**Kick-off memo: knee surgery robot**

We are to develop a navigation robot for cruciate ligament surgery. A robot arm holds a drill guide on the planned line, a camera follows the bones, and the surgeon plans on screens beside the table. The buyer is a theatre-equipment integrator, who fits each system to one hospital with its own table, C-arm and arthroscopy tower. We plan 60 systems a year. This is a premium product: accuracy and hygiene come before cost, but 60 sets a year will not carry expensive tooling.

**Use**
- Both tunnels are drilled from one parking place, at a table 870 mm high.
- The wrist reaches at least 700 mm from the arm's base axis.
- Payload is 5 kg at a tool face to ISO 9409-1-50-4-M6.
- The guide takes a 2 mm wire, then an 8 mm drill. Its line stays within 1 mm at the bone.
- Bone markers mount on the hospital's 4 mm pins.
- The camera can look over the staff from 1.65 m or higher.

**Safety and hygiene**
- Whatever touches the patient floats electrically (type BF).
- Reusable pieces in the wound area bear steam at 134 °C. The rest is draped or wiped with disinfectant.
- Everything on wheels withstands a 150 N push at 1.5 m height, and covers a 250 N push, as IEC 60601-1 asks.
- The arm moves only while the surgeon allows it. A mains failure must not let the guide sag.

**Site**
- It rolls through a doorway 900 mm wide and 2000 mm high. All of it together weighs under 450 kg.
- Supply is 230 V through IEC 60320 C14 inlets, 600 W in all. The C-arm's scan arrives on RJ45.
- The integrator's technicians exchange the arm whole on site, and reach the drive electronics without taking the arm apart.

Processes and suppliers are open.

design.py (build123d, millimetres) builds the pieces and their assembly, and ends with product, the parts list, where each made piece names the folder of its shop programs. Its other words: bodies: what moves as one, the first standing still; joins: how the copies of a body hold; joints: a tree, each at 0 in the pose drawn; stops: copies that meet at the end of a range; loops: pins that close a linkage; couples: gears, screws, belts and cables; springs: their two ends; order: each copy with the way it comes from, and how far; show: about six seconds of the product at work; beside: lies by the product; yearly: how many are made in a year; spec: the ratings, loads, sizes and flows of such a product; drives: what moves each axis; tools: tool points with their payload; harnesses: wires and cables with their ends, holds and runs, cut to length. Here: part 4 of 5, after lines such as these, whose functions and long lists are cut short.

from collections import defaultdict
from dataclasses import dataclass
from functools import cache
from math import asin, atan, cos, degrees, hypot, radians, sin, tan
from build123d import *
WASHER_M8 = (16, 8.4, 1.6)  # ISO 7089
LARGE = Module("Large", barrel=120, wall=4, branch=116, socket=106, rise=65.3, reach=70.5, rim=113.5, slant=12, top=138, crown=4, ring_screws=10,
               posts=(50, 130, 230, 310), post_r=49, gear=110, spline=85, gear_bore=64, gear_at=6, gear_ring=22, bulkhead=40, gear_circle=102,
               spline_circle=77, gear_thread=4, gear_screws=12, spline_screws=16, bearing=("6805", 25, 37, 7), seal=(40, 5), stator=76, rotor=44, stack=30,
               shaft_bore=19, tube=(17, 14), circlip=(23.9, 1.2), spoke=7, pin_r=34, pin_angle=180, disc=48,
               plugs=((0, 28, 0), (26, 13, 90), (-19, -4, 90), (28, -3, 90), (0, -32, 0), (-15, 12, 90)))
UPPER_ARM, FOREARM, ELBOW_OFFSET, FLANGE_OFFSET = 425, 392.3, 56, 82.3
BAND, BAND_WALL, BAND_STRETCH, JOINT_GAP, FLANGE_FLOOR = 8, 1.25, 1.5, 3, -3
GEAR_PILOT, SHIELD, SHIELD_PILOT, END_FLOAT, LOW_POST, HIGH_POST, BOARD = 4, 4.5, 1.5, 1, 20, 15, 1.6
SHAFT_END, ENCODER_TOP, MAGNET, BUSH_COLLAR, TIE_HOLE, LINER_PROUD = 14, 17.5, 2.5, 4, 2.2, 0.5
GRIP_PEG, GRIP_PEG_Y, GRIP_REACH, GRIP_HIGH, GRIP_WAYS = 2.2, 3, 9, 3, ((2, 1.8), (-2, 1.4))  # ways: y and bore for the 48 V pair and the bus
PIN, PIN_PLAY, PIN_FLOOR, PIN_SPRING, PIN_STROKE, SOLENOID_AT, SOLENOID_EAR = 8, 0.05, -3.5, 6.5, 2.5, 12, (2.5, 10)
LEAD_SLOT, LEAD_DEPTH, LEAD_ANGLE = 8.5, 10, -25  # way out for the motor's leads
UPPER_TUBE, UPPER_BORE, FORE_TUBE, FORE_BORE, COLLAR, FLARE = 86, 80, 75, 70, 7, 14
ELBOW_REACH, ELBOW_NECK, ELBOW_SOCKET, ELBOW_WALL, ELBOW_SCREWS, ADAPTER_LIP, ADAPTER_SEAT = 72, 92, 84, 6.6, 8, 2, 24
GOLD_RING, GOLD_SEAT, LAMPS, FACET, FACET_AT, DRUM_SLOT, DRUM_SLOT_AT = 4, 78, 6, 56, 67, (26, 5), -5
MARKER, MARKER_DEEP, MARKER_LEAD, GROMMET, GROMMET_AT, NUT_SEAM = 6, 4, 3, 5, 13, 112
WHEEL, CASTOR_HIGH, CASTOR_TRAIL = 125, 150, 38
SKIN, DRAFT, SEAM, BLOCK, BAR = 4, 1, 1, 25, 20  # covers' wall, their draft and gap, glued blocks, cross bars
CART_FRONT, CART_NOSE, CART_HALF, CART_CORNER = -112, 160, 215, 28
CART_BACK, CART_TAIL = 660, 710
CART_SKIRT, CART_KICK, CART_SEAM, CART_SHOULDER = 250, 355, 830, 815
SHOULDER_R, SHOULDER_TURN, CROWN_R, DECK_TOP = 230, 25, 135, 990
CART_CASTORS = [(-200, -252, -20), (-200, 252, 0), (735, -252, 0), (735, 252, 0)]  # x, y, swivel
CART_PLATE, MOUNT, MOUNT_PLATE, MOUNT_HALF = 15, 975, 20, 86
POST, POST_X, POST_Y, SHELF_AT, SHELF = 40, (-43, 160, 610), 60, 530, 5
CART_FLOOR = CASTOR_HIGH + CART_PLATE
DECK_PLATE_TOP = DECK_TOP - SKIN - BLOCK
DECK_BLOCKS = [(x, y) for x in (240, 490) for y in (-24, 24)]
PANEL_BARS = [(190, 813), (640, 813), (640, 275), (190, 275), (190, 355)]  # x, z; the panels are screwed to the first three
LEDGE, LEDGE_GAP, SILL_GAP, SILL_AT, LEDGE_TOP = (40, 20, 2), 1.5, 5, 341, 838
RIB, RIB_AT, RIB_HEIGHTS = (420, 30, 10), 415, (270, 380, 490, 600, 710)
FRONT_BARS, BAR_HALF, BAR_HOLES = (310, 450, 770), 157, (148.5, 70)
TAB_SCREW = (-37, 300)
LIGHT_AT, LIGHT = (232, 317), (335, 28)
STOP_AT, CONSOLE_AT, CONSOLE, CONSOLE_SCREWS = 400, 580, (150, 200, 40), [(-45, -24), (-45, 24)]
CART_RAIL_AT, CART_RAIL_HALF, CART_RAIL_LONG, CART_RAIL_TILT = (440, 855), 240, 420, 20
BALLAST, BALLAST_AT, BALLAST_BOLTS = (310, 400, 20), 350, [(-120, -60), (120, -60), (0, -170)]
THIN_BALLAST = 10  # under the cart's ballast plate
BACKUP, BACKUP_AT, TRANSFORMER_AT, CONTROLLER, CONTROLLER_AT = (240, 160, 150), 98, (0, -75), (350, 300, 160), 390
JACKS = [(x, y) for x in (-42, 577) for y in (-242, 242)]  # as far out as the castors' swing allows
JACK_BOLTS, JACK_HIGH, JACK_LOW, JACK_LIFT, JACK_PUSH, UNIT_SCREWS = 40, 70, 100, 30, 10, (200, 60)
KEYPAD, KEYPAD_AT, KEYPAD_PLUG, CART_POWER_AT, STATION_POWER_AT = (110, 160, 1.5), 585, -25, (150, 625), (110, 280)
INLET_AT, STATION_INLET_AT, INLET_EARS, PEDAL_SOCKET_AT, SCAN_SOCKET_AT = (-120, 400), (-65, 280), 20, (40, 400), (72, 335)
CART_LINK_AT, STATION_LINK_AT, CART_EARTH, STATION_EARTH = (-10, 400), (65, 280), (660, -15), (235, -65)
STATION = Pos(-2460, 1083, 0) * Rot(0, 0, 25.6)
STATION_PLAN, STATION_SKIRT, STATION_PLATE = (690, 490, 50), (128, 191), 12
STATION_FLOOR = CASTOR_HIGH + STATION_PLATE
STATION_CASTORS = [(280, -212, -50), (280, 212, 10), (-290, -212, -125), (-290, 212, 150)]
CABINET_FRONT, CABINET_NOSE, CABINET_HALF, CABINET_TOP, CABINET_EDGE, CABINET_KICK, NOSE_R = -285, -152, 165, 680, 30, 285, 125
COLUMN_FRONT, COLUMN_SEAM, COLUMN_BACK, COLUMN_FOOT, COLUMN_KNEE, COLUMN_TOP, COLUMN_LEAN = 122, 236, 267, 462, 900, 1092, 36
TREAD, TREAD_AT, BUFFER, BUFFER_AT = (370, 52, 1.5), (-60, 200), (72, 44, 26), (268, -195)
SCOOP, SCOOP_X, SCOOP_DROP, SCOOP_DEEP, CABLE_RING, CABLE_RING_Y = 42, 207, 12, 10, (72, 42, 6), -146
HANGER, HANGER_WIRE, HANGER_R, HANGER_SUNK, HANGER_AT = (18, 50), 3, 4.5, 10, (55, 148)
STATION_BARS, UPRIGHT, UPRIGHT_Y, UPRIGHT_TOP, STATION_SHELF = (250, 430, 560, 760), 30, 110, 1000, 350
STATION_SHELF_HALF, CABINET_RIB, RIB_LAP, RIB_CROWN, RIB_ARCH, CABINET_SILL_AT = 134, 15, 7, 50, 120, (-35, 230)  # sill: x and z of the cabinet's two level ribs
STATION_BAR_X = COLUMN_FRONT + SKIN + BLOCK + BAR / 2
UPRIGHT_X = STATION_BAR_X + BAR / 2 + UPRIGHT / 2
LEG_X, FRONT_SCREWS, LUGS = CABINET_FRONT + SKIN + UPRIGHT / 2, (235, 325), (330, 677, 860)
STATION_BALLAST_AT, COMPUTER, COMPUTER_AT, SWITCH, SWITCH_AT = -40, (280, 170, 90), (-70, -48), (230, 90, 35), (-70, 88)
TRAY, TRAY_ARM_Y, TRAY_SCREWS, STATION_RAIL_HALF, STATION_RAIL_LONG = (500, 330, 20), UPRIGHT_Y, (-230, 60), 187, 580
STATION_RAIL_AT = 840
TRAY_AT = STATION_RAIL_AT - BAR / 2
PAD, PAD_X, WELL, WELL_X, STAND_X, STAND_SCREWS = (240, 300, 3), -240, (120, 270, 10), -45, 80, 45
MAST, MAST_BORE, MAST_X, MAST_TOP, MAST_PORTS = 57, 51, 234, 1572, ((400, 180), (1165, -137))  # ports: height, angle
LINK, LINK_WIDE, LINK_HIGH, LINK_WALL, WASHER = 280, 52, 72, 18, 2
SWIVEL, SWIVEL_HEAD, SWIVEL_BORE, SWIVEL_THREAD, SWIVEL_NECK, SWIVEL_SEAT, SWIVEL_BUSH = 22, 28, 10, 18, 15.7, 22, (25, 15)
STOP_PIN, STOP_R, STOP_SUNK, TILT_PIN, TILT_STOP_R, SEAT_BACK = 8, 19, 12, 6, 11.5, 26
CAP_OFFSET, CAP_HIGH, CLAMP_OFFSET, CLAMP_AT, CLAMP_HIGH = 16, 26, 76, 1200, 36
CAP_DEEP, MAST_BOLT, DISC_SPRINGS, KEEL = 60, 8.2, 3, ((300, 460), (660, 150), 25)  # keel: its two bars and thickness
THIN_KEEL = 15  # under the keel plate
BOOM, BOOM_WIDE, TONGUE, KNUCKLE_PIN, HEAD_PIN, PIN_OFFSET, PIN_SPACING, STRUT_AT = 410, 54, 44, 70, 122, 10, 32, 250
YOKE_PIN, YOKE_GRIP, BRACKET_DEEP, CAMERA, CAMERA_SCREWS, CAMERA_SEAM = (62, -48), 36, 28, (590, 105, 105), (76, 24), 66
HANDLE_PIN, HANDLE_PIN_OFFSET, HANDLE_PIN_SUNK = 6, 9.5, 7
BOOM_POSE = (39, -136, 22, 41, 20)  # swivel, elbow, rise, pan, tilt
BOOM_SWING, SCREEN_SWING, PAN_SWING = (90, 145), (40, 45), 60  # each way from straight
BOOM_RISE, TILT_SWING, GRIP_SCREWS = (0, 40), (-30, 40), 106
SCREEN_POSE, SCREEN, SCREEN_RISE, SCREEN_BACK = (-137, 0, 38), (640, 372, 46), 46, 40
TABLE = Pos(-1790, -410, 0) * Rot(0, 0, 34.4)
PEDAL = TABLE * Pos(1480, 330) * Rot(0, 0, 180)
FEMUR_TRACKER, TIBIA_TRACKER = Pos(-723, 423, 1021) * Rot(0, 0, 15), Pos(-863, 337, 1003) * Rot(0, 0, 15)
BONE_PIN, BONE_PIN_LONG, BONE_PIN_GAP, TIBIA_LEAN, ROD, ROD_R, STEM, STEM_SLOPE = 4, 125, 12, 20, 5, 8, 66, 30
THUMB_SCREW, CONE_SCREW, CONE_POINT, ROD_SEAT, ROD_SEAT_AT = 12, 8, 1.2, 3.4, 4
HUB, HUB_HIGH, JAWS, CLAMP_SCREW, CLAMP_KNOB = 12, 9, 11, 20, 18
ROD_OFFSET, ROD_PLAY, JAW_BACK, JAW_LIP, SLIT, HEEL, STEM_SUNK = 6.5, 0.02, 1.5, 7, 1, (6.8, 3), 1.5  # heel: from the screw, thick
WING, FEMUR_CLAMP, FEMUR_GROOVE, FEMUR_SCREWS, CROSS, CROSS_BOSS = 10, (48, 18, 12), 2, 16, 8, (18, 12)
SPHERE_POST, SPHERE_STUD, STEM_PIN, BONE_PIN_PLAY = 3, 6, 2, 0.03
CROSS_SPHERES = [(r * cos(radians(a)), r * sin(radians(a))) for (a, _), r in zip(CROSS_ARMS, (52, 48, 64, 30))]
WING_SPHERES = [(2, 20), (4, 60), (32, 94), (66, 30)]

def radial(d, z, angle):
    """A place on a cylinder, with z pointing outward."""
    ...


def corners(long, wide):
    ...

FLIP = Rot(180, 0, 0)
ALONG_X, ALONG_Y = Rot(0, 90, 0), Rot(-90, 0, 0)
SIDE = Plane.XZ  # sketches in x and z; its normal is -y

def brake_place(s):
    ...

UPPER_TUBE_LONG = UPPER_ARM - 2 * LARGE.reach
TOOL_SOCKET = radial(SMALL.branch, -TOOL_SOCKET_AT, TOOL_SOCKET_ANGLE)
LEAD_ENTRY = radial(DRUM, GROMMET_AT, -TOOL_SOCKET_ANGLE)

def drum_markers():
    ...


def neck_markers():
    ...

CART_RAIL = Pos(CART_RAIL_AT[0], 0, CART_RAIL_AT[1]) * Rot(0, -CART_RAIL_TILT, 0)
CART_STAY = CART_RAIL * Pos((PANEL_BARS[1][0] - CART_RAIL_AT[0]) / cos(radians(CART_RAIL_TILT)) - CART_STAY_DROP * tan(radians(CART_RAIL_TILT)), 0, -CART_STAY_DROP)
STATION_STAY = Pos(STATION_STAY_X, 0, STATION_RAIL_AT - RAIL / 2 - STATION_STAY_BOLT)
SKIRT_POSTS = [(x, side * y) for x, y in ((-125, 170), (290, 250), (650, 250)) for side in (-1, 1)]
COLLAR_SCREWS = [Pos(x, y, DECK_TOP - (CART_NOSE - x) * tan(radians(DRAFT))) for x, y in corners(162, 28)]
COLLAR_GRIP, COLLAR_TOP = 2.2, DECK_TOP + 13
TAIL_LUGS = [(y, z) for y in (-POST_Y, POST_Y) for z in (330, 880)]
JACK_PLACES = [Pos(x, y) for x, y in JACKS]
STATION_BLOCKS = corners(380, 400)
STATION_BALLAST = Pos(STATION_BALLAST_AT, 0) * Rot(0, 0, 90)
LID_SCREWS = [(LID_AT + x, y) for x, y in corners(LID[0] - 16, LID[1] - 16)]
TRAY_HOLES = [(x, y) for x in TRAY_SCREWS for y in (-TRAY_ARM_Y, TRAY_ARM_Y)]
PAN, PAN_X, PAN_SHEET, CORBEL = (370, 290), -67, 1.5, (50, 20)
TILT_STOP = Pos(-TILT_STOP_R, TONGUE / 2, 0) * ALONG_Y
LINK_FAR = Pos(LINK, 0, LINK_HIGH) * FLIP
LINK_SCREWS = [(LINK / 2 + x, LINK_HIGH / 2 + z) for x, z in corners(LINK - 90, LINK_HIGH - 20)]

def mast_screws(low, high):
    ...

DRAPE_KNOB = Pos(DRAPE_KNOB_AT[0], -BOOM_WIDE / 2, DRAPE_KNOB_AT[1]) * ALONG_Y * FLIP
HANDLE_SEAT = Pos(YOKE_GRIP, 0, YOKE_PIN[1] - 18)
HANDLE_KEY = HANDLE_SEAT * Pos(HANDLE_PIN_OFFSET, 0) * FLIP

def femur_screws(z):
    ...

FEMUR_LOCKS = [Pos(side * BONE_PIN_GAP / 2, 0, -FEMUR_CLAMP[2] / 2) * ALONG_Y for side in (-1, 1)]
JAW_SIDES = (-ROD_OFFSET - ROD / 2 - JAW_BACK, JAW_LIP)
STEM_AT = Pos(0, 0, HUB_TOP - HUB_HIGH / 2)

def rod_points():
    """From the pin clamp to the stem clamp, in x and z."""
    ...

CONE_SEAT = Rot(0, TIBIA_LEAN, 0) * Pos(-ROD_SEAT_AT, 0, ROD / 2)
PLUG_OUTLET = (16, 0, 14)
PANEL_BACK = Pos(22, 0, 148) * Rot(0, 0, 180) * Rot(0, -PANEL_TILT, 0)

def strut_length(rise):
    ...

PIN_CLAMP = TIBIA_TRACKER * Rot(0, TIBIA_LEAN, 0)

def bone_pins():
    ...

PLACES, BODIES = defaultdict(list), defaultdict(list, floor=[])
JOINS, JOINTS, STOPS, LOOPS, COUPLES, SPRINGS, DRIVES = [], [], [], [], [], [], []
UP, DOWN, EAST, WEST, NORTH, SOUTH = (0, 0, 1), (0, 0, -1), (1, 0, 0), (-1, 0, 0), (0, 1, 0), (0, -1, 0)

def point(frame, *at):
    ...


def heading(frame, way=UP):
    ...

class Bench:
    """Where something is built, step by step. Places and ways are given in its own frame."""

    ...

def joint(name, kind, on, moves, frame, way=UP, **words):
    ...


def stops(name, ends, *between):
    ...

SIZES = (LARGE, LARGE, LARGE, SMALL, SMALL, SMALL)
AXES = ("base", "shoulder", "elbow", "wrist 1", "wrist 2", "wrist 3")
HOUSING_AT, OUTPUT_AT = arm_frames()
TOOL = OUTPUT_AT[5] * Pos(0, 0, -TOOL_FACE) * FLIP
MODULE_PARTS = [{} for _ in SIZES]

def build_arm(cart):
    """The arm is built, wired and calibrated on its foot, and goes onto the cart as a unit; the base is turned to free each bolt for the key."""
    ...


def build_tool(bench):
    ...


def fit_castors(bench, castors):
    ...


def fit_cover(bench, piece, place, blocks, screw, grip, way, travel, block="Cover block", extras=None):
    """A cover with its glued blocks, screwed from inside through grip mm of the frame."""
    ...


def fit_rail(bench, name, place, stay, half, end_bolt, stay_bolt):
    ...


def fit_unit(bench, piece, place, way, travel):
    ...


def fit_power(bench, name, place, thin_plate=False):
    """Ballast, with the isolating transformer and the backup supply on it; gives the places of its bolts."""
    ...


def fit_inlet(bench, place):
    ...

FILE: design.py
def fit_socket(bench, piece, place, ring_nut="Nut M16"):
    bench.drive(piece, [place], 30)
    bench.drive(ring_nut, [place * Pos(0, 0, -SKIN) * FLIP], 30)


def fit_power_switch(bench, name, place):
    unit = [bench.copy("Power switch", place), bench.copy("Power button", place, name)]
    bench.step(unit, heading(place), 30)
    bench.drive("Nut M22", [place * Pos(0, 0, -SKIN) * FLIP], 30)
    joint(name, "slide", "floor", name, bench.frame * place, range=[-2, 0], holds_by=unit)


def fit_earth(bench, place):
    """The earth wire's ring lies between the lock washer and the nut."""
    for piece, z in (("Earth stud", 10), ("Earth lock washer", 0), ("Earth nut", 1.4)):
        bench.drive(piece, [place * Pos(0, 0, z)])


def screw_cover(bench, places):
    bench.drive("Washer M6", places)
    bench.drive("Button screw M6x16", [place * Pos(0, 0, 1.6) for place in places])


def facing_east(x, y, z):
    return Location(Plane.YZ.offset(x)) * Pos(y, z, 0)


CART_INLET, STATION_INLET, SCAN_SOCKET = facing_east(CART_TAIL, *INLET_AT), facing_east(COLUMN_BACK, *STATION_INLET_AT), facing_east(COLUMN_BACK, *SCAN_SOCKET_AT)
PEDAL_SOCKET, CART_LINK, STATION_LINK = facing_east(CART_TAIL, *PEDAL_SOCKET_AT), facing_east(CART_TAIL, *CART_LINK_AT), facing_east(COLUMN_BACK, *STATION_LINK_AT)
CART_POWER, STATION_POWER, KEYPAD_PLACE = facing_east(CART_TAIL, *CART_POWER_AT), facing_east(COLUMN_BACK, *STATION_POWER_AT), Pos(KEYPAD_AT, 0, DECK_TOP + CONSOLE[2])


def frame_panel(bench, side, post, bars):
    """The tubes behind one side panel. The upper sill stands further in, because the nose has draft."""
    (front, top), (rear, _), (_, low) = PANEL_BARS[:3]
    y, sill_y = [side * (CART_HALF - SKIN - gap - LEDGE[1] / 2) for gap in (LEDGE_GAP, SILL_GAP)]
    out, half = (0, side, 0), LEDGE[0] / 2
    stile = bench.put("Front stile", Pos(front - BAR / 2 - half, y, SILL_AT), out, weld=[bars[0], bars[4]])
    bench.put("Rear stile", Pos(rear - BAR / 2 + half, y, low + BAR / 2), out, weld=bars[1:3])
    bench.put("Top ledge", Pos(front + BAR / 2, y, LEDGE_TOP - half) * ALONG_X, out, weld=bars[:2])
    bench.put("Panel sill", Pos(TAB_SCREW[0] + BAR / 2, y, low + BAR / 2 - half) * ALONG_X, out, weld=[post, bars[3]])
    bench.put("Panel sill", Pos(front - BAR / 2 - LEDGE[0], sill_y, SILL_AT + half) * ALONG_X * FLIP, out, weld=[post, stile])


def build_cart(bench):
    chassis = bench.put("Cart chassis", Pos(0, 0, CASTOR_HIGH))  # the frame is MIG welded, then powder coated
    front, middle, rear = [[bench.put("Cart post", Pos(x, y, CART_FLOOR), weld=chassis) for y in (-POST_Y, POST_Y)] for x in POST_X]
    beams = [bench.put("Cart beam", Pos(POST_X[1] + POST / 2, y, CART_RAIL_AT[1] + (BAR + POST) / 2) * ALONG_X, UP, 120, weld=list(ends)) for y, *ends in zip((-POST_Y, POST_Y), middle, rear)]
    bench.put("Rail bar", Pos(CART_RAIL_AT[0], 0, CART_RAIL_AT[1]), DOWN, weld=beams)
    bench.put("Rail bar", Pos(CART_STAY.position), EAST, weld=rear)
    bench.put("Cart shelf", Pos(0, 0, SHELF_AT), NORTH, 260, weld=middle + rear)
    bars = [bench.put("Panel bar", Pos(x, 0, z), EAST, weld=middle if x < POST_X[2] else rear) for x, z in PANEL_BARS]
    for side in (-1, 1):
        post = bench.put("Panel post", Pos(TAB_SCREW[0], side * (CART_HALF - SKIN - BAR / 2), CART_FLOOR), weld=chassis)
        frame_panel(bench, side, post, bars)
    for z in FRONT_BARS:
        bench.put("Cross bar", Pos(POST_X[0] - (POST + BAR) / 2, 0, z), WEST, weld=front)
    for y, z in TAIL_LUGS:
        bench.put("Tail lug", Pos(CART_TAIL - SKIN, y, z) * ALONG_X, EAST, weld=rear[y > 0])
    mount = bench.put("Mount plate", Pos(0, 0, MOUNT - MOUNT_PLATE), weld=front + middle)
    bench.put("Deck plate", Pos(0, 0, DECK_PLATE_TOP - 6), weld=rear + [mount])

    fit_earth(bench, Pos(*CART_EARTH, CART_FLOOR))
    bench.drive("Tie mount", [Pos(POST_X[0] - POST / 2, y, FRONT_BARS[2]) * ALONG_X for y in (11, -11)], glue="Cross bar-3")
    bench.drive("Tie mount", [Pos(CART_RAIL_AT[0] + BAR / 2, 0, CART_RAIL_AT[1]) * ALONG_X], glue="Rail bar-1")
    fit_castors(bench, CART_CASTORS)
    for k, foot in enumerate(JACK_PLACES, 1):
        name, place = f"jack {k}", foot * Pos(0, 0, CART_FLOOR)
        unit = [bench.copy("Jack", place), bench.copy("Jack foot", foot, name)]
        bench.step(unit, UP, 180)
        bench.drive("Cap screw M8x20", [place * Pos(side * JACK_BOLTS, 0, 8) for side in (-1, 1)], 90)
        joint(name, "slide", "floor", name, place * Pos(0, 0, -50), range=[-JACK_PUSH, JACK_LIFT])  # below 0 the foot stays on the floor and the cart rises off its castors
        DRIVES.append({"joint": name, "by": unit, "rated": 1500, "peak": 2000, "speed": 5, "brake": True})
    fit_unit(bench, "Controller", Pos(CONTROLLER_AT, 0, SHELF_AT), NORTH, 400)
    bench.drive("Cap screw M10x45", fit_power(bench, "cart power", Pos(BALLAST_AT, 0, CART_FLOOR), thin_plate=True), 60)

    fit_cover(bench, "Cart skirt", Pos(), [Pos(*p, CART_FLOOR) * FLIP for p in SKIRT_POSTS], "Tapping screw 4.2x25", CART_PLATE, UP, 850, "Skirt block")
    face = CART_FRONT + SKIN + BLOCK
    blocks = [[Pos(face, side * BAR_HOLES[0], z) * ALONG_X for side in (-1, 1)] for z in FRONT_BARS]
    fit_cover(bench, "Cart kick panel", Pos(CART_FRONT, 0, CART_SKIRT + SEAM), blocks[0], "Tapping screw 4.2x32", BAR, WEST, 100)
    fit_cover(bench, "Cart nose", Pos(), blocks[1] + blocks[2], "Tapping screw 4.2x32", BAR, WEST, 300)
    bench.drive("Insert M3", [p * Pos(0, 0, -0.05) for p in COLLAR_SCREWS], press="Cart nose-1")

    def deck_fittings(aside):
        aside.put("Seam gasket", facing_east(CART_BACK - SEAM / 4, 0, 0), EAST, glue="Deck-1")
        aside.put("Seam gasket", facing_east(CART_NOSE - 1.25 * SEAM, 0, 0), WEST, glue="Deck-1")
        console = aside.put("Console")
        aside.put("Keypad", KEYPAD_PLACE, glue=console)
        aside.drive("Tapping screw 4.2x16", [Pos(CONSOLE_AT + x, y, DECK_TOP - SKIN) * FLIP for x, y in CONSOLE_SCREWS])
        place = Pos(STOP_AT, 0, DECK_TOP)
        unit = [aside.copy("Stop switch", place), aside.copy("Stop knob", place, "stop knob")]
        aside.step(unit)
        aside.drive("Nut M22", [place * Pos(0, 0, -SKIN) * FLIP], 50)
        joint("stop knob", "slide", "floor", "stop knob", place, range=[-4, 0], holds_by=unit)

    fit_cover(bench, "Deck", Pos(), [Pos(*p, DECK_PLATE_TOP) * FLIP for p in DECK_BLOCKS], "Tapping screw 4.2x16", 6, UP, 200, extras=deck_fittings)
    aside = bench.aside()
    aside.put("Cart tail")
    fit_inlet(aside, CART_INLET)
    fit_socket(aside, "Pedal socket", PEDAL_SOCKET)
    fit_socket(aside, "Link socket", CART_LINK)
    fit_power_switch(aside, "cart power button", CART_POWER)
    bench.take(aside, "cart tail", EAST, 100)
    screw_cover(bench, [facing_east(CART_TAIL, y, z) for y, z in TAIL_LUGS])


def close_cart(bench):
    for side, way in ((-1, SOUTH), (1, NORTH)):
        aside, outward = bench.aside(), Rot(-90 * side, 0, 0)
        panel = aside.put("Side panel", Location(SIDE.offset(CART_HALF - SKIN if side < 0 else -CART_HALF)))
        for z in RIB_HEIGHTS:
            aside.put("Panel rib", Pos(RIB_AT, side * (CART_HALF - SKIN), z) * Rot(0, 0, 90 + 90 * side), (0, -side, 0), glue=panel)
        window = Pos(LIGHT_AT[0], side * (CART_HALF - SKIN), LIGHT_AT[1]) * outward
        lamp = aside.put("Light bar", window, (0, -side, 0), glue=panel)
        aside.put("Light lens", window, way, glue=lamp)
        bench.take(aside, panel.lower(), way)
        bench.drive("Button screw M5x12", [Pos(x, side * CART_HALF, z) * outward for x, z in (*PANEL_BARS[:3], TAB_SCREW)])
        bench.put("Near collar" if side < 0 else "Far collar", way=way, travel=100)
    bench.drive("Button screw M3x6", [p * Pos(0, 0, COLLAR_GRIP) for p in COLLAR_SCREWS], 12)
    seal = bench.copy("Collar seal", Pos(0, 0, COLLAR_TOP + 0.6), "shoulder", press=MODULE_PARTS[0]["housing"])
    bench.steps.append({"put": [seal], "in_place": "opened"})  # stretched on over the arm
    fit_rail(bench, "Cart rail", CART_RAIL, CART_STAY, CART_RAIL_HALF, "Cap screw M8x100", "Cap screw M8x80")


def fit_swivel(bench, name, seat, eye, face, bodies, angle, swing):
    """face: the seat's face, z toward the eye. The pin's wave washer squeezes the friction washer."""
    here = bench.at(face, next(body for body, copies in BODIES.items() if seat in copies))
    spring = here.put("Swivel spring", Pos(0, 0, WASHER + LINK_WALL), travel=70)
    here.drive("Swivel pin", [Pos()], 100)
    ends = [-swing - angle, swing - angle]
    joint(name, "hinge", *bodies, Pos(face.position), range=ends, holds_by=[spring, eye])
    stops(name, ends, eye, f"Stop pin-{len(PLACES['Stop pin'])}")


def dress_seat(bench, seat, face):
    here = bench.at(face)
    here.drive("Stop pin", [Pos(-STOP_R, 0, -STOP_SUNK)], press=seat)
    here.put("Swivel washer")


def bush_eyes(bench, link, eyes):
    bench.drive("Swivel bush", [eye * Pos(0, 0, (LINK_WALL + SWIVEL_BUSH[1]) / 2) * FLIP for eye in eyes], press=link)


def fit_link(bench, piece, seat, face, angles, swings, far_piece, names):
    """A level link on its seat, and the piece that swivels on its far end; gives the two frames."""
    near = face * Pos(0, 0, WASHER) * Rot(0, 0, angles[0])
    far = near * Pos(LINK, 0, LINK_HIGH + WASHER) * Rot(0, 0, angles[1])
    dress_seat(bench, seat, face)
    here = bench.at(near, names[0])
    aside = here.aside()
    link = aside.put(piece)
    bush_eyes(aside, link, (Pos(), LINK_FAR))
    here.take(aside, piece.lower())
    fit_swivel(bench, names[0], seat, link, face, ("floor", names[0]), angles[0], swings[0])
    aside = Bench(far, names[1])
    carried = aside.put(far_piece)
    dress_seat(aside, carried, far * FLIP)
    here.take(aside, far_piece.lower(), UP, 30)
    fit_swivel(bench, names[1], carried, link, far * FLIP, names, angles[1], swings[1])
    here.drive("Knob plug", [Pos(0, 0, LINK_HIGH)], press=link)
    here.drive("Link plug", [Pos(LINK, 0, 0) * FLIP], press=link)
    return near, far


def close_link(bench):
    bench.put("Link cover", Location(SIDE.offset(LINK_WIDE / 2)), SOUTH, 20)
    bench.drive("Button screw M3x6", [Pos(x, -LINK_WIDE / 2 - 1, z) * ALONG_Y * FLIP for x, z in LINK_SCREWS])


def fit_hinge(bench, way, far="Hinge washer"):
    """Friction washers both sides of a tongue, drawn as squeezed; disc springs under the lock nut keep 1 kN on them, which holds 4.7 Nm."""
    place = Location(SIDE)
    washers = [bench.copy(piece, place * side * Pos(0, 0, TONGUE / 2)) for piece, side in (("Hinge washer", Pos()), (far, FLIP))]
    bench.step(washers, way, 50)
    bench.drive("Button screw M8x70", [place * Pos(0, 0, BOOM_WIDE / 2)], 70)
    for piece, under in (("Washer M8", 0), ("Disc springs", WASHER_M8[2]), ("Lock nut M8", WASHER_M8[2] + DISC_SPRINGS)):
        bench.drive(piece, [place * FLIP * Pos(0, 0, BOOM_WIDE / 2 + under)])
    return washers[0]


def fit_on_mast(bench, low, high):
    across = Pos(0, 0, (low + high) / 2) * Location(SIDE)
    bench.drive("Cap screw M8x90", [across * Pos(0, 0, (MAST + 15) / 2)], 100)
    bench.drive("Lock nut M8", [across * FLIP * Pos(0, 0, (MAST + 15) / 2)], 30)
    bench.drive("Set screw M6x8", [p * Pos(0, 0, 0.5) for p in mast_screws(low, high)])


BOOM_AT = {}


def build_boom(bench):
    swivel, elbow, rise, pan, tilt = BOOM_POSE
    top = STATION * Pos(MAST_X, 0, MAST_TOP)
    seat = bench.at(top).put("Mast cap", travel=80)
    fit_on_mast(bench.at(top), -CAP_DEEP, 0)
    level, knee = fit_link(bench, "Boom link", seat, top * Pos(CAP_OFFSET, 0, CAP_HIGH), (swivel, elbow), BOOM_SWING, "Boom knuckle", ("boom swivel", "boom elbow"))
    upper = knee * Pos(PIN_OFFSET, 0, KNUCKLE_PIN)
    lower, slope, across = upper * Pos(0, 0, -PIN_SPACING), Rot(0, -rise, 0), Location(SIDE)
    tip = upper * slope * Pos(BOOM, 0, 0) * slope.inverse()
    head = tip * Pos(PIN_OFFSET, 0, -HEAD_PIN) * Rot(0, 0, 180)
    anchor = upper * slope * Pos(STRUT_AT, 0, 0)
    strut = Location(Plane(lower.position, x_dir=Vector(heading(lower, NORTH)).cross(anchor.position - lower.position), z_dir=anchor.position - lower.position))

    bench.at(lower * slope, "lower link").put("Lower link", way=EAST)
    block = bench.at(head, "boom head").put("Boom head", way=WEST)
    bench.at(tip * Pos(0, 0, -PIN_SPACING), "boom head").drive("Dowel 8x44", [across * Pos(0, 0, -TONGUE / 2)], 50, press=block)
    here = bench.at(strut)
    here.step([here.copy("Gas spring rod", body="gas spring rod"), here.copy("Gas spring", Pos(0, 0, strut_length(rise)) * Rot(0, 180, 0), "gas spring")])
    bench.at(lower, "boom elbow").drive("Dowel 8x44", [across * Pos(0, 0, -TONGUE / 2)], 50, press="Boom knuckle-1")
    here = bench.at(upper * slope, "boom rise")
    here.drive("Boom spacer", [Pos(STRUT_AT, 0, 0) * across * side * Pos(0, 0, 8.1) for side in (Pos(), FLIP)])
    link = here.put("Rising link")
    here.drive("Dowel 8x54", [Pos(STRUT_AT, 0, 0) * across * Pos(0, 0, -BOOM_WIDE / 2)], 60, press=link)
    here.drive("Drape knob", [DRAPE_KNOB])
    washer = fit_hinge(bench.at(upper, "boom elbow"), heading(slope, WEST))
    fit_hinge(bench.at(tip, "boom head"), heading(slope, EAST))
    ends = [end - rise for end in BOOM_RISE]
    joint("boom rise", "hinge", "boom elbow", "boom rise", upper * across, range=ends, holds_by=[washer, link])
    joint("boom head", "hinge", "boom rise", "boom head", tip * across)
    joint("lower link", "hinge", "boom elbow", "lower link", lower * across)
    joint("gas spring", "hinge", "boom rise", "gas spring", anchor * across)
    joint("gas spring rod", "slide", "gas spring", "gas spring rod", strut * Pos(0, 0, 120), range=[strut_length(rise) - strut_length(end) for end in BOOM_RISE[::-1]])
    stops("boom rise", ends[:1], link, "Boom knuckle-1")
    stops("boom rise", ends[1:], "Boom spacer-1", "Lower link-1")
    LOOPS.append({"between": ["lower link", "boom head"], "at": point(tip, 0, 0, -PIN_SPACING), "axis": heading(tip * across)})
    LOOPS.append({"between": ["gas spring rod", "boom elbow"], "at": point(lower, 0, 0, 0), "axis": heading(tip * across)})

    dress_seat(bench.at(head, "boom head"), block, head * FLIP)
    here = bench.at(head * Pos(0, 0, -WASHER) * Rot(0, 0, 180 + pan), "camera pan")
    grip, aside = here.aside(), here.aside()
    grip.drive("Insert M6", [HANDLE_SEAT], press=grip.put("Camera handle", HANDLE_SEAT))
    yoke = aside.put("Camera yoke")
    bush_eyes(aside, yoke, [FLIP])
    aside.drive("Dowel 6x14", [HANDLE_KEY * Pos(0, 0, -HANDLE_PIN_SUNK)], press=yoke)
    aside.take(grip, "camera handle", DOWN)
    aside.drive("Cap screw M6x50", [Pos(YOKE_GRIP, 0, -26)], 80)
    here.take(aside, "camera yoke", DOWN)
    fit_swivel(bench, "camera pan", block, yoke, head * FLIP, ("boom head", "camera pan"), pan, PAN_SWING)
    pivot = here.frame * Pos(YOKE_PIN[0], 0, YOKE_PIN[1])
    aside, back = Bench(pivot * Rot(0, tilt, 0), "camera tilt"), Pos(BRACKET_DEEP, 0, 0)
    aside.step([aside.copy(piece, back) for piece in ("Camera", "Camera left window", "Camera face", "Camera right window")])
    bracket = aside.put("Camera bracket", way=WEST)
    aside.drive("Button screw M4x12", [Pos(BRACKET_DEEP - 6, y, z) * ALONG_X * FLIP for y, z in corners(*CAMERA_SCREWS)])
    here.take(aside, "camera", EAST)
    washer, ends = fit_hinge(here.at(pivot), UP, "Tilt washer"), [end - tilt for end in TILT_SWING]
    stop, = here.at(pivot).drive("Dowel 6x14", [TILT_STOP * Pos(0, 0, -9)], press=yoke)
    joint("camera tilt", "hinge", "camera pan", "camera tilt", pivot * ALONG_Y, range=ends, holds_by=[washer, bracket])
    stops("camera tilt", ends, bracket, stop)
    BOOM_AT.update(level=level, knee=knee, rising=upper * slope, head=head, yoke=here.frame, camera=aside.frame * back)


def build_screen(bench):
    collar = STATION * Pos(MAST_X, 0, CLAMP_AT) * Rot(0, 0, SCREEN_POSE[0])
    seat = bench.at(collar).put("Screen collar", travel=400)
    fit_on_mast(bench.at(collar), 0, CLAMP_HIGH)
    link, bracket = fit_link(bench, "Screen link", seat, collar * Pos(CLAMP_OFFSET, 0, CLAMP_HIGH), SCREEN_POSE[1:], SCREEN_SWING, "Screen bracket", ("screen arm", "screen swivel"))
    here = bench.at(bracket * Pos(SCREEN_BACK, 0, SCREEN_RISE), "screen swivel")
    here.step([here.copy("Main screen"), here.copy("Main screen glass")], EAST)
    here.drive("Button screw M4x12", [Pos(-6, y, z) * ALONG_X * FLIP for y, z in corners(100, 100)])
    under = Pos(SCREEN[2] - 12, 0, -SCREEN[1] / 2)
    here.put("Screen handle", under, DOWN, 20)
    here.drive("Cap screw M4x16", [under * Pos(0, y, -8) * FLIP for y in (-GRIP_SCREWS, GRIP_SCREWS)], 50)
    BOOM_AT.update(collar=collar, screen_link=link, bracket=bracket, screen=here.frame)


STAND = Pos(STAND_X, 0, TRAY_AT + TRAY[2])
MOUSE = Pos(PAD_X - 10, -90, TRAY_AT + TRAY[2] + PAD[2] - 2)


def rib_cabinet(bench):
    x, z = CABINET_SILL_AT
    sills = [bench.put("Panel rib", Pos(x, side * (CABINET_HALF - SKIN), z) * Rot(0, 0, 90 + 90 * side), (0, -side, 0), glue="Cabinet-1") for side in (-1, 1)]
    bench.put("Cabinet rib", facing_east(CABINET_NOSE, 0, 0), WEST, 120, glue=["Cabinet-1", *sills])

def build_station(bench):
    chassis, sides = bench.put("Station chassis", Pos(0, 0, CASTOR_HIGH)), (-UPRIGHT_Y, UPRIGHT_Y)
    bench.put("Mast", Pos(MAST_X, 0, STATION_FLOOR), weld=chassis)
    bench.put("Keel plate", Pos(0, 0, CASTOR_HIGH - KEEL[2]), DOWN, weld=chassis)
    bench.put("Thin keel plate", Pos(0, 0, CASTOR_HIGH - KEEL[2] - THIN_KEEL), DOWN, weld="Keel plate-1")
    uprights = [bench.put("Upright", Pos(UPRIGHT_X, y, STATION_FLOOR), weld=chassis) for y in sides]
    legs = [bench.put("Shelf leg", Pos(LEG_X, y, STATION_FLOOR), weld=chassis) for y in sides]
    bench.put("Mast brace", Pos(0, 0, UPRIGHT_TOP), WEST, weld=uprights + ["Mast-1"])
    bench.put("Station shelf", Pos(0, 0, STATION_SHELF), weld=uprights + legs)
    bars = [bench.put("Cross bar", Pos(STATION_BAR_X, 0, z), WEST, weld=uprights) for z in STATION_BARS]
    bar = bench.put("Rail bar", Pos(STATION_BAR_X, 0, STATION_RAIL_AT), WEST, weld=uprights)
    for y in (-TRAY_ARM_Y, TRAY_ARM_Y):
        bench.put("Tray arm", Pos(0, y, TRAY_AT), DOWN, 20, weld=[bar, uprights[y > 0]])
    for y, upright in zip(sides, uprights):
        for z in LUGS:
            bench.put("Column lug", Pos(COLUMN_BACK - SKIN, y, z) * ALONG_X, EAST, weld=upright)

    fit_earth(bench, Pos(*STATION_EARTH, STATION_FLOOR))
    bench.drive("Cable bush", [Pos(MAST_X, 0) * radial(MAST, *MAST_PORTS[0])], press="Mast-1")  # its fingers spring out behind the wall
    bench.drive("Tie mount", [Pos(STATION_BAR_X, -30, STATION_BARS[0] + BAR / 2)], glue=bars[0])
    fit_castors(bench, STATION_CASTORS)
    fit_unit(bench, "Computer", Pos(*COMPUTER_AT, STATION_SHELF), SOUTH, 250)
    fit_unit(bench, "Network switch", Pos(*SWITCH_AT, STATION_SHELF), NORTH, 200)
    *inner, outer = fit_power(bench, "station power", Pos(0, 0, STATION_FLOOR) * STATION_BALLAST)
    bench.drive("Cap screw M10x30", [outer], 60)
    for place, side in zip(inner, (SOUTH, NORTH)):  # these come in from the side, under the shelf
        x, y, _ = heading(bench.frame, side)
        bench.steps.append({"put": [bench.copy("Cap screw M10x30", place)], "path": [[0, 0, 40], [round(400 * x), round(400 * y), 40]]})
    fit_cover(bench, "Station skirt", Pos(), [Pos(*p, STATION_FLOOR) * FLIP for p in STATION_BLOCKS], "Tapping screw 4.2x25", STATION_PLATE, UP, 1460)
    face, bottom = STATION_BAR_X - BAR / 2, STATION_SKIRT[1] + SEAM
    blocks = [[Pos(face, side * y, z) * ALONG_X for side in (-1, 1) for z in heights] for y, heights in zip(BAR_HOLES, (STATION_BARS[:2], STATION_BARS[2:]))]
    fit_cover(bench, "Column front", Pos(), blocks[1], "Tapping screw 4.2x32", BAR, WEST, 520)
    fit_cover(bench, "Cabinet", Pos(), blocks[0], "Tapping screw 4.2x32", BAR, WEST, 540, extras=rib_cabinet)
    bench.put("Cabinet kick panel", Pos(CABINET_FRONT, 0, bottom), WEST)
    bench.put("Cabinet nose", way=WEST, travel=150)
    bench.drive("Button screw M5x12", [Pos(CABINET_FRONT, y, z) * ALONG_X * FLIP for y in sides for z in FRONT_SCREWS])

    aside = bench.aside()
    aside.put("Screen stand", STAND)
    aside.step([aside.copy(piece, STAND * PANEL_BACK) for piece in ("Lower screen", "Lower screen glass")], heading(PANEL_BACK, EAST))
    aside.drive("Button screw M4x10", [STAND * PANEL_BACK * Pos(-4, y, z) * ALONG_X * FLIP for y, z in corners(100, 100)], 60)
    tray = aside.put("Tray", Pos(0, 0, TRAY_AT), DOWN)
    aside.drive("Button screw M5x30", [Pos(STAND_X, y, TRAY_AT) * FLIP for y in (-STAND_SCREWS, STAND_SCREWS)], 35)
    pad = aside.put("Mouse pad", Pos(PAD_X, 0, TRAY_AT + TRAY[2] - 2), glue=tray)
    bench.take(aside, "tray", WEST, 400)
    pan = bench.put("Tray pan", Pos(0, 0, TRAY_AT - BAR - PAN_SHEET), DOWN, 30)
    bench.drive("Tapping screw 4.2x32", [Pos(*p, TRAY_AT - BAR - PAN_SHEET) * FLIP for p in TRAY_HOLES], 35)
    bench.put("Tray corbel", Pos(PAN_X + PAN[0] / 2, 0, TRAY_AT - BAR - PAN_SHEET), DOWN, 30, glue=pan)
    fit_rail(bench, "Station rail", Pos(STATION_BAR_X, 0, STATION_RAIL_AT) * Rot(0, 0, 180), STATION_STAY, STATION_RAIL_HALF, "Cap screw M8x50", "Cap screw M6x60")
    bench.put("Mouse", MOUSE, rests=pad)
    bench.put("Column cap", Pos(0, 0, COLUMN_TOP), travel=500, rests=["Column front-1", "Column back-1"])
    bench.drive("Cable bush", [Pos(MAST_X, 0) * radial(MAST, *MAST_PORTS[1])], press="Mast-1")
    build_screen(bench)
    build_boom(bench)

    close_link(bench.at(BOOM_AT["screen_link"], "screen arm"))
    close_link(bench.at(BOOM_AT["level"], "boom swivel"))
    aside, behind = bench.aside(), Rot(0, 0, 180)
    aside.put("Cabinet back", Pos(COLUMN_BACK, 0, bottom) * behind)
    fit_inlet(aside, STATION_INLET)
    fit_socket(aside, "Link socket", STATION_LINK)
    fit_socket(aside, "Scan socket", SCAN_SOCKET, "Nut M22")
    fit_power_switch(aside, "station power button", STATION_POWER)
    bench.take(aside, "cabinet back", EAST)
    bench.put("Column back", Pos(COLUMN_BACK, 0, COLUMN_FOOT) * behind, EAST)
    screw_cover(bench, [facing_east(COLUMN_BACK, y, LUGS[0]) for y in sides])
    bench.drive("Cord hook", [facing_east(COLUMN_BACK, y, LUGS[1]) for y in sides])
    handle = bench.put("Rear handle", Pos(COLUMN_BACK, 0, LUGS[2]), EAST)
    for side in (-1, 1):
        bench.put("Hanger", Pos(COLUMN_BACK + HANGER_AT[0], side * HANGER_AT[1], LUGS[2] - 12), DOWN, 20, glue=handle)
        bench.put("Tread strip", Pos(TREAD_AT[0], side * TREAD_AT[1], STATION_SKIRT[1]), travel=20, glue="Station skirt-1")
    bench.put("Buffer", Pos(*BUFFER_AT, STATION_SKIRT[1]), travel=20, glue="Station skirt-1")
    bench.put("Cable ring", Pos(SCOOP_X, CABLE_RING_Y, COLUMN_TOP + 16), travel=15, glue="Column cap-1")
    bench.drive("Cap screw M6x25", [facing_east(COLUMN_BACK + 10, y, z) for y in sides for z in LUGS[1:]], 130)
    bench.drive("Insert M3", [Pos(*p, CABINET_TOP) for p in LID_SCREWS], press="Cabinet-1")
    bench.put("Cabinet lid", Pos(0, 0, CABINET_TOP), travel=20)
    bench.drive("Button screw M3x6", [Pos(*p, CABINET_TOP + 2) for p in LID_SCREWS])


def fit_spheres(bench, spots, y):
    bench.drive("Reflective sphere", [Pos(x, y + SPHERE_POST, z) * ALONG_Y for x, z in spots])


def set_trackers(bench):
    here = bench.at(TABLE)
    table = here.put("Operating table", way=NORTH, travel=600)
    bench.steps.append({"put": [drape := here.copy("Table drape", rests=table)], "in_place": "opened"})  # unfolded over the table
    knee = here.put("Leg", way=NORTH, travel=400, rests=drape)
    bench.drive("Bone pin", bone_pins(), 100, rests=knee)  # drilled into the bones

    here = bench.at(FEMUR_TRACKER)
    aside = here.aside()
    aside.put("Femur clamp")
    aside.put("Femur tracker")
    aside.drive("Sunk screw M3x20", femur_screws(0.2 - FEMUR_CLAMP[2]), 30)
    fit_spheres(aside, WING_SPHERES, WING / 2)
    here.take(aside, "femur tracker")
    here.drive("Thumb screw", [p * Pos(0, 0, BONE_PIN / 2 + THUMB_SCREW) for p in FEMUR_LOCKS])

    here, start = bench.at(PIN_CLAMP), PIN_CLAMP * Pos(-8, 0, 0) * Rot(0, -TIBIA_LEAN, 0)
    here.put("Pin clamp")
    here.drive("Thumb screw", [Pos(5 + side * BONE_PIN_GAP / 2, BONE_PIN / 2 + THUMB_SCREW, 0) * ALONG_Y for side in (-1, 1)])
    rod = here.put("Tracker rod", PIN_CLAMP.inverse() * start, WEST, 20)
    bench.at(start).drive("Cone screw", [CONE_SEAT * Pos(0, 0, CONE_SCREW - CONE_POINT + (4 - ROD_SEAT) / 2)], 10)

    frame = start * Pos(rod_points()[-1]) * Rot(0, STEM_SLOPE, 0) * Pos(HUB / 2, ROD_OFFSET, 0)
    aside = Bench(frame, "tracker swivel")
    hub = aside.put("Stem hub")
    stem = aside.put("Tracker stem", STEM_AT * radial(HUB - 2 * STEM_SUNK, 0, 180), WEST, weld=hub)
    cross = aside.at(frame * STEM_AT * Pos(-STEM, 0, 0))
    cross.drive("Dowel 2x12", [Pos(0, 0, -CROSS_BOSS[1] / 2)], press=[stem, cross.put("Tibia tracker", way=WEST, press=stem)])
    fit_spheres(cross, CROSS_SPHERES, CROSS_BOSS[1] / 2 + CROSS)
    clamp = aside.put("Stem clamp", body="tracker roll")
    aside.drive("Clamp screw", [Pos(0, 0, JAWS / 2)], 30)
    bench.at(frame).take(aside, "tibia tracker", WEST, 25)
    ends = [round(y / abs(y) * (90 + degrees(atan(HEEL[0] / abs(y)) - asin(ROD / 2 / hypot(HEEL[0], y)))), 1) for y in JAW_SIDES]
    joint("tracker roll", "hinge", "floor", "tracker roll", frame * Pos(0, -ROD_OFFSET, 0), EAST, holds_by=[clamp, rod])
    joint("tracker swivel", "hinge", "tracker roll", "tracker swivel", frame, DOWN, range=ends, holds_by=[hub, clamp])
    stops("tracker swivel", ends, stem, clamp)
    bench.put("Pedal", PEDAL)


SHOP = Bench()
build_cart(SHOP)
build_arm(SHOP)
close_cart(SHOP)
build_tool(SHOP)
build_station(SHOP.at(STATION))
set_trackers(SHOP)


# ================================================================ wiring
# 230 V, 3 A in each cart: fused inlet > isolating transformer > backup supply > controller, or computer and network switch; each chassis is earthed.
# Each cart's power button works the backup supply's remote input: open, its outlets are dead on mains and on battery, and the button's lamp is out.
# 48 V from the controller, which trips above 5 A, or 15 A for two seconds (the shoulder at 150 Nm and full speed takes 12.3 A): one twisted pair,
# from board to board through the hollow shafts; the RS-485 pair runs beside it. Both are of fine-stranded wire and are held on both sides of each joint.
# A 2.5 A fuse at the input of each wrist board, and 0.75 A on the tool board, guard the thinner wires and plugs. A TVS array at each bus header guards the transceivers.
# Each drive board has its motor's three-phase bridge, both encoders, and 12 V for its brake. The tool board gives 24 V, 0.6 A at the M8 socket.
# The tracker's board takes 24 V, 30 mA from that socket, and the camera's frame clock on its two outputs; it flashes one marker at a time with 85 mA.
# 24 V, 7 A from the controller, with the arm at rest: four jacks, which each run down until their current shows an even load; two light bars; the keypad.
# The pedal lies by the knee, on a 3.5 m lead.
# Pedal and stop switch have two channels each to the safety board. Letting go of the pedal, or losing a tracker, is a category 2 stop: the 48 V stays on
# and the servos hold the guide on its line. The stop switch is a category 1 stop: the drives brake, and 0.5 s later two contactors cut the 48 V, which sets the brakes.
# If the 48 V fails in motion the pins catch the running stars, and the clutches stop the arm.
# The camera takes powered Ethernet from the switch; screens and mouse take USB from the computer.
# The C-arm sends its scan to the switch through the scan socket, whose isolator keeps its earth apart.
# The two mains cords, the C-arm's lead, and the Ethernet lead between the carts' link sockets, are plugged in for use and not drawn
HARNESSES = []


def port(on, by, frame, at, out, **words):
    return {"on": on, "by": by, "at": point(frame, *at), "out": heading(frame, out), **words}


def header(board, ref):
    return {"board": board, "ref": ref, "fitted_in_place": True, "keyed": "by the length of its wires"}


def way(frame, *points):
    return [point(frame, *p) for p in points]


def tie(n, d):
    mount = PLACES["Tie mount"][n - 1]
    return {"tie": f"Tie mount-{n}", "at": point(mount, 0, 0, 4.4 + d / 2), "along": heading(mount, WEST)}


def tape(on, frame, at, along):
    return {"by": "tape", "on": on, "at": point(frame, *at), "along": heading(frame, along)}


def harness(name, after, start, via, end, wires=(), cable=None, cover="twisted", first=1):
    """One run from start to end; via lists its points and holds, CUT its free lengths. first: the first wire's pin at the start."""
    lengths, holds = iter(CUT.get(name, ())), {}
    run = ["a", next(lengths, 0)]
    for stop in via:
        if isinstance(stop, dict):
            holds[f"h{len(holds) + 1}"] = stop
            run += [f"h{len(holds)}", next(lengths, 0)]
        else:
            run.append(stop)
    words = {"name": name, "after": after, "ends": {"a": start, "b": end}, "holds": holds}
    if cable:
        words.update(runs=[run + ["b"]], cables=[{**cable, "from": "a", "to": "b"}])
    else:
        words.update(runs=[{"via": run + ["b"], **({"cover": cover} if cover else {})}], wires=[[net, f"a.{first + k}", f"b.{1 + k}", *rest] for k, (net, *rest) in enumerate(wires)])
    HARNESSES.append(words)


def strands(size, amps, nets, colours):
    return [(net, f"{size} {colour}", amps) for net, colour in zip(nets.split(), colours.split())]


def cores(size, amps, nets, colours="brown white blue black"):
    return {"kind": f"{len(nets.split())}x{size} cable", "cores": [[net, str(k), str(k), colour, amps * (net != "PE")] for k, (net, colour) in enumerate(zip(nets.split(), colours.split()), 1)]}


CUT = {
    "base power": [315, 365, 37], "shoulder power": [37, 175, 37], "elbow power": [37, 125, 200, 125, 37], "wrist 1 power": [35, 580, 28],
    "wrist 2 power": [25, 131, 29], "wrist 3 power": [24, 135, 29], "tool power": [24, 90, 45],
    "base bus": [320, 368, 26], "shoulder bus": [23, 175, 26], "elbow bus": [23, 125, 200, 125, 23], "wrist 1 bus": [26, 555, 21],
    "wrist 2 bus": [18, 130, 22], "wrist 3 bus": [18, 135, 22], "tool bus": [18, 87, 50],
    "tool socket": [16], "cart mains": [350], "cart earth": [325], "cart backup": [300], "controller supply": [425],
    "stop switch": [300, 110], "pedal socket": [245], "pedal": [3500], "cart link": [225],
    "jack 1": [610], "jack 2": [610], "jack 3": [475], "jack 4": [475], "keypad": [345], "cart power button": [450], "station power button": [365],
    "light bar 1": [325], "light bar 2": [325], "station mains": [120, 105], "station earth": [135], "station backup": [120], "computer supply": [360],
    "switch supply": [280], "computer link": [125], "station link": [240], "lower screen": [650], "mouse": [855], "main screen": [1580], "camera": [2645],
    "scan link": [200], "tracker supply": [30, 60], **{f"marker {k}": [45 if k <= LAMPS else 120] for k in range(1, 2 * LAMPS + 1)},
    **{f"{axis} motor": [110 if s is LARGE else 80] for axis, s in zip(AXES, SIZES)}, **{f"{axis} brake": [30] for axis in AXES},
}
MAINS = cores(0.75, 3, "L N PE", "brown blue green-yellow")
ETHERNET = {"kind": "slim Cat6 flex cable", "d": 3.6, "amps": 0.5}
REMOTE = cores(0.25, 0.02, "ON_A ON_B LAMP_A LAMP_B")
CHAIN = (("AWG20", 5), ("AWG20", 4.2), ("AWG20", 3), ("AWG22", 1.8), ("AWG22", 1.3), ("AWG24", 0.8), ("AWG26", 0.35))  # the 48 V pair that reaches each board


def through_shaft(k, y):
    """Tied to the tube bush, then down the axis."""
    s, side = SIZES[k], y / abs(y)
    top, wall = s.board_at + BOARD, side * (s.bush[1] / 2 - 1.6)
    held = {"tie": MODULE_PARTS[k]["bush"], "at": point(HOUSING_AT[k], 0, wall, top + BUSH_COLLAR / 2), "along": heading(HOUSING_AT[k])}
    return [held] + way(HOUSING_AT[k], (0, y, top / 2), (0, y, FLANGE_FLOOR - LINER_PROUD - 2))


def through_branch(k, y):
    """Held in the grip at the board's edge, then down past the end shield into the branch."""
    s = SIZES[k]
    held = {"by": MODULE_PARTS[k]["grip"], "at": point(HOUSING_AT[k], s.grip_at + GRIP_REACH, GRIP_WAYS[y < 0][0], s.board_at + BOARD + GRIP_HIGH / 2), "along": heading(HOUSING_AT[k])}
    return [held] + way(HOUSING_AT[k], (s.post_r + 2, y, s.deck), (s.reach - 9, y, s.rise + 2))


def wire_arm():
    boards = [parts["board"] for parts in MODULE_PARTS]
    joined = ("@base and shoulder", "@shoulder module", "@upper tube", "@wrist 1 module", "@wrist 2 module", "@wrist 3 module", "Wire bung-1")
    for kind, shaft, branch, y in (("power", "J1", "J2", 1.6), ("bus", "J3", "J4", -1.6)):
        source = port("Controller-1", "Mini-Fit 2" if y > 0 else "Micro-Fit 2", Pos(), (CONTROLLER_AT - CONTROLLER[0] / 2, 10 * y, 660), WEST, after="@arm")
        down = [[100, 10 * y, 670], {**tie(1 if y > 0 else 2, 2.7), "after": "@arm"}, [0, y, MOUNT - 30]]
        bend = way(OUTPUT_AT[2], (0, y, -15), (20, y, -45), (ELBOW_REACH, y, -ELBOW_OFFSET))
        taped = [tape("Upper tube-1", PLACES["Upper tube"][0], (0, y / abs(y) * (UPPER_BORE / 2 - 1.5), z), UP) for z in (45, UPPER_TUBE_LONG - 45)]
        links = [(source, down + through_shaft(0, y)[::-1], header(boards[0], shaft)),
                 (header(boards[0], branch), through_branch(0, y) + through_shaft(1, y)[::-1], header(boards[1], shaft)),
                 (header(boards[1], branch), through_branch(1, y) + taped + through_branch(2, y)[::-1], {**header(boards[2], branch), "after": "@elbow module"})]
        links += [(header(boards[k], shaft), through_shaft(k, y) + bend * (k == 2) + through_branch(k + 1, y)[::-1], header(boards[k + 1], branch)) for k in (2, 3, 4)]
        bung = {"by": "Wire bung-1", "at": point(OUTPUT_AT[5], 0, GRIP_WAYS[y < 0][0], FLANGE_FLOOR + GRIP_HIGH / 2), "along": heading(OUTPUT_AT[5])}
        slack = way(OUTPUT_AT[5], *[(x * y, side * y, z) for x, side, z in ((4, 2, -6), (10, 1, -7), (8, -2, -7), (3, -1, -7))])
        links.append((header(boards[5], shaft), through_shaft(5, y)[:-1] + [bung] + slack, header("Tool board-1", "J1" if y > 0 else "J2")))
        for name, after, link, (size, amps) in zip(AXES + ("tool",), joined, links, CHAIN):
            plus = "+48V" if name in AXES[:3] else "+48V>VIN"
            pair = strands(size + " PTFE flex", amps, plus + " GND", "red black") if y > 0 else strands("AWG28 PTFE flex", 0.05, "BUS_A BUS_B", "white blue")
            harness(f"{name} {kind}", after, *link, pair)
    for s, frame, axis, parts in zip(SIZES, HOUSING_AT, AXES, MODULE_PARTS):
        top, gap, slot, (x, y, _) = s.board_at + BOARD, s.post_r - 1, frame * Rot(0, 0, LEAD_ANGLE), s.plugs[4]
        winding = port(parts["stator"], "lead", slot, (s.stator / 2, 0, s.shield_at - 6), EAST, row=heading(slot, NORTH), pitch=2.2 if s is LARGE else 1.6)
        up = way(frame, (gap + 6, -0.28 * gap, s.deck), (gap, -0.25 * gap, top), (gap - 6, -0.3 * gap, top + 13), (x + 7, y, top + s.barrel / 6 + 2))
        harness(f"{axis} motor", parts["high posts"][-1], winding, up, header(parts["board"], "J5"),
                strands(*(("AWG16 PTFE", 10) if s is LARGE else ("AWG24 PTFE", 1.5)), "U V W", "red white black"))
        coil = port(parts["solenoid"], "lead", frame * brake_place(s), (-6.5, 0, SOLENOID_AT + 18), WEST, row=heading(frame * brake_place(s), NORTH), pitch=1.2)
        harness(f"{axis} brake", parts["high posts"][-1], coil, [], header(parts["board"], "J6"), strands("AWG28 PTFE", 0.13, "+12V BRAKE", "orange grey"))
    leads = strands("AWG28 PTFE", 0.6, "AI2 AI3 DI0 DI1 +24V DO0 DO1 GND", "white brown green yellow grey pink blue red")
    harness("tool socket", "Tool board-1", port("Tool socket-1", "lead", OUTPUT_AT[5] * TOOL_SOCKET, (0, 0, -7), DOWN, pitch=0.8), [], header("Tool board-1", "J3"), leads, cover=None)


def wire_tracker():
    """The neck's leads are long enough to be plugged before it is closed on the drum."""
    plug = port("Tool socket-1", "M8 8", OUTPUT_AT[5] * TOOL_SOCKET, PLUG_OUTLET, EAST, drawn="Tracker plug-1")
    grommet = {"by": "Tracker grommet-1", "at": point(TOOL * LEAD_ENTRY, 0, 0, -3), "along": heading(TOOL * LEAD_ENTRY)}
    harness("tracker supply", "Tracker plug-1", plug, way(TOOL * LEAD_ENTRY, (3, 0, 7)) + [grommet], header("Tracker board-1", "J1"),
            strands("AWG28 PTFE", 0.03, "+24V DO0 DO1 GND", "grey pink blue red"), cover="sleeve", first=5)
    for k, place in enumerate(drum_markers() + neck_markers(), 1):
        diode = port(f"Infrared marker-{k}", "lead", TOOL * place, (0, 0, -MARKER_DEEP), DOWN, row=heading(TOOL * place, NORTH), pitch=0.8)
        inward = way(TOOL * place, (0, 0, -14), (-8, 0, -20) if k <= LAMPS else (8, 0, -21))
        harness(f"marker {k}", "Tracker board-1" if k <= LAMPS else "Gold ring-1", diode, inward, header("Tracker board-1", f"J{k + 1}"), strands("AWG30 PTFE", 0.085, f"+3V3 LED{k}", "red black"))


def wire_inlet(name, n, after, frame, inlet, winding, stud, via=()):
    """From the inlet's tabs to the transformer's leads and the chassis' earth stud."""
    harness(name + " mains", after, port(f"Mains inlet-{n}", "spade 4.8", inlet, (0, 12, -36), DOWN, row=heading(inlet, EAST), pitch=8), via,
            port(f"Transformer-{n}", "lead", frame, winding, UP), strands("0.75 mm2", 3, "L N PE", "brown blue green-yellow"), cover="sleeve")
    harness(name + " earth", f"Earth lock washer-{n}", port(f"Mains inlet-{n}", "spade 4.8", inlet, (0, -14, -36), DOWN), [], port(f"Earth stud-{n}", "ring M5", frame, stud, WEST, row=list(UP)),
            strands("1.5 mm2", 0, "PE", "green-yellow"), cover=None)


def wire_cart():
    here, front, rear, after = Pos(), CONTROLLER_AT - CONTROLLER[0] / 2, CONTROLLER_AT + CONTROLLER[0] / 2, "@cart tail"
    top, backup = CART_FLOOR + THIN_BALLAST + BALLAST[2] + 80, BALLAST_AT + BACKUP[0] / 2

    def control(by, x, y, z):
        return port("Controller-1", by, here, (x, y, z), EAST if x == rear else WEST, keyed="by its label and the length of its cable")

    wire_inlet("cart", 1, after, here, CART_INLET, (BALLAST_AT + 35, -105, top), (*CART_EARTH, CART_FLOOR + 0.6))
    harness("cart backup", after, port("Transformer-1", "lead", here, (BALLAST_AT + 35, -45, top), UP), [[440, -30, top + 50], [560, 10, top + 50]],
            port("Backup supply-1", "C13", here, (backup, 55, top + 40), EAST), cable=MAINS)
    harness("controller supply", after, port("Backup supply-1", "C13", here, (backup - 40, 110, top + 70), UP), [[520, 100, 470], [630, 105, 520], [650, 110, 620]],
            control("C13", rear, 110, 660), cable=MAINS)
    harness("stop switch", "@deck", control("Micro-Fit 2x2", rear, 0, 660), [[610, 0, 700], tie(3, 4.8)],
            port("Stop switch-1", "Micro-Fit 2x2", here, (STOP_AT, 0, DECK_TOP - 45), DOWN), cable=cores(0.25, 0.1, "STOP_A1 STOP_A2 STOP_B1 STOP_B2"))
    channels = cores(0.25, 0.1, "PEDAL_A1 PEDAL_A2 PEDAL_B1 PEDAL_B2")
    harness("pedal socket", after, control("Micro-Fit 2x2", rear, 18, 575), [[640, 25, 530]], port("Pedal socket-1", "lead", PEDAL_SOCKET, (0, 0, -18), DOWN), cable=channels)
    round_table = [[820, 40, 330], [890, 110, 20], [960, 500, 3]] + way(TABLE, (2980, -150, 3), (2880, 360, 3), (2450, 500, 3), (2000, 380, 3), (1700, 330, 3))
    harness("pedal", "Pedal-1", port("Pedal socket-1", "M12 4", PEDAL_SOCKET, (0, 0, 4), UP), round_table, port("Pedal-1", "lead", PEDAL, (-70, 0, 12), WEST), cable=channels)
    harness("cart link", after, control("RJ45", rear, -15, 575), [[630, -15, 500]], port("Link socket-1", "lead", CART_LINK, (0, 0, -18), DOWN), cable=ETHERNET)
    for k, (x, y) in enumerate(JACKS, 1):
        side, low = y / abs(y), CART_FLOOR + JACK_HIGH - 20
        end, out, via = (front, EAST, [[70, 0.55 * y, 520], [60, 0.65 * y, 270], [40, 0.88 * y, low]]) if x < front else (rear, (0, -side, 0), [[615, 0.7 * y, 520], [x, 0.7 * y, 270]])
        harness(f"jack {k}", "@cart power", control("Mini-Fit 2", end, side * 100 if x < front else side * 135, 610), via,
                port(f"Jack-{k}", "lead", here, Vector(x, y, low) + Vector(out) * 26, out), cable=cores(0.5, 1.5, f"JACK{k}_A JACK{k}_B"))
    harness("keypad", "@deck", port("Controller-1", "Micro-Fit 2x3", here, (rear - 25, KEYPAD_PLUG, SHELF_AT + SHELF + CONTROLLER[2]), UP), [[KEYPAD_AT, KEYPAD_PLUG, DECK_PLATE_TOP - 30]],
            port("Keypad-1", "JST XH 5", KEYPAD_PLACE, (0, KEYPAD_PLUG, -6), DOWN, row=list(EAST)), cable=cores(0.25, 0.02, "KEY_COM KEY_DOWN KEY_UP KEY_REST KEY_RESET", "brown white blue black grey"))
    harness("cart power button", after, port("Power switch-1", "lead", CART_POWER, (0, 0, -22), DOWN), [[655, 145, 560], [620, 135, 400], [540, 140, 330]],
            port("Backup supply-1", "Micro-Fit 2x2", here, (backup, 140, 325), EAST), cable=REMOTE)
    for k, side in enumerate((-1, 1), 1):
        harness(f"light bar {k}", after, control("Micro-Fit 2", front, side * 120, 570), [[150, side * 125, 530], [120, side * 150, 380]],
                port(f"Light bar-{k}", "JST XH 2", here, (120, side * (CART_HALF - SKIN - 10), LIGHT_AT[1]), (0, -side, 0)), cable=cores(0.25, 0.13, f"+24V LIGHT{k}"))
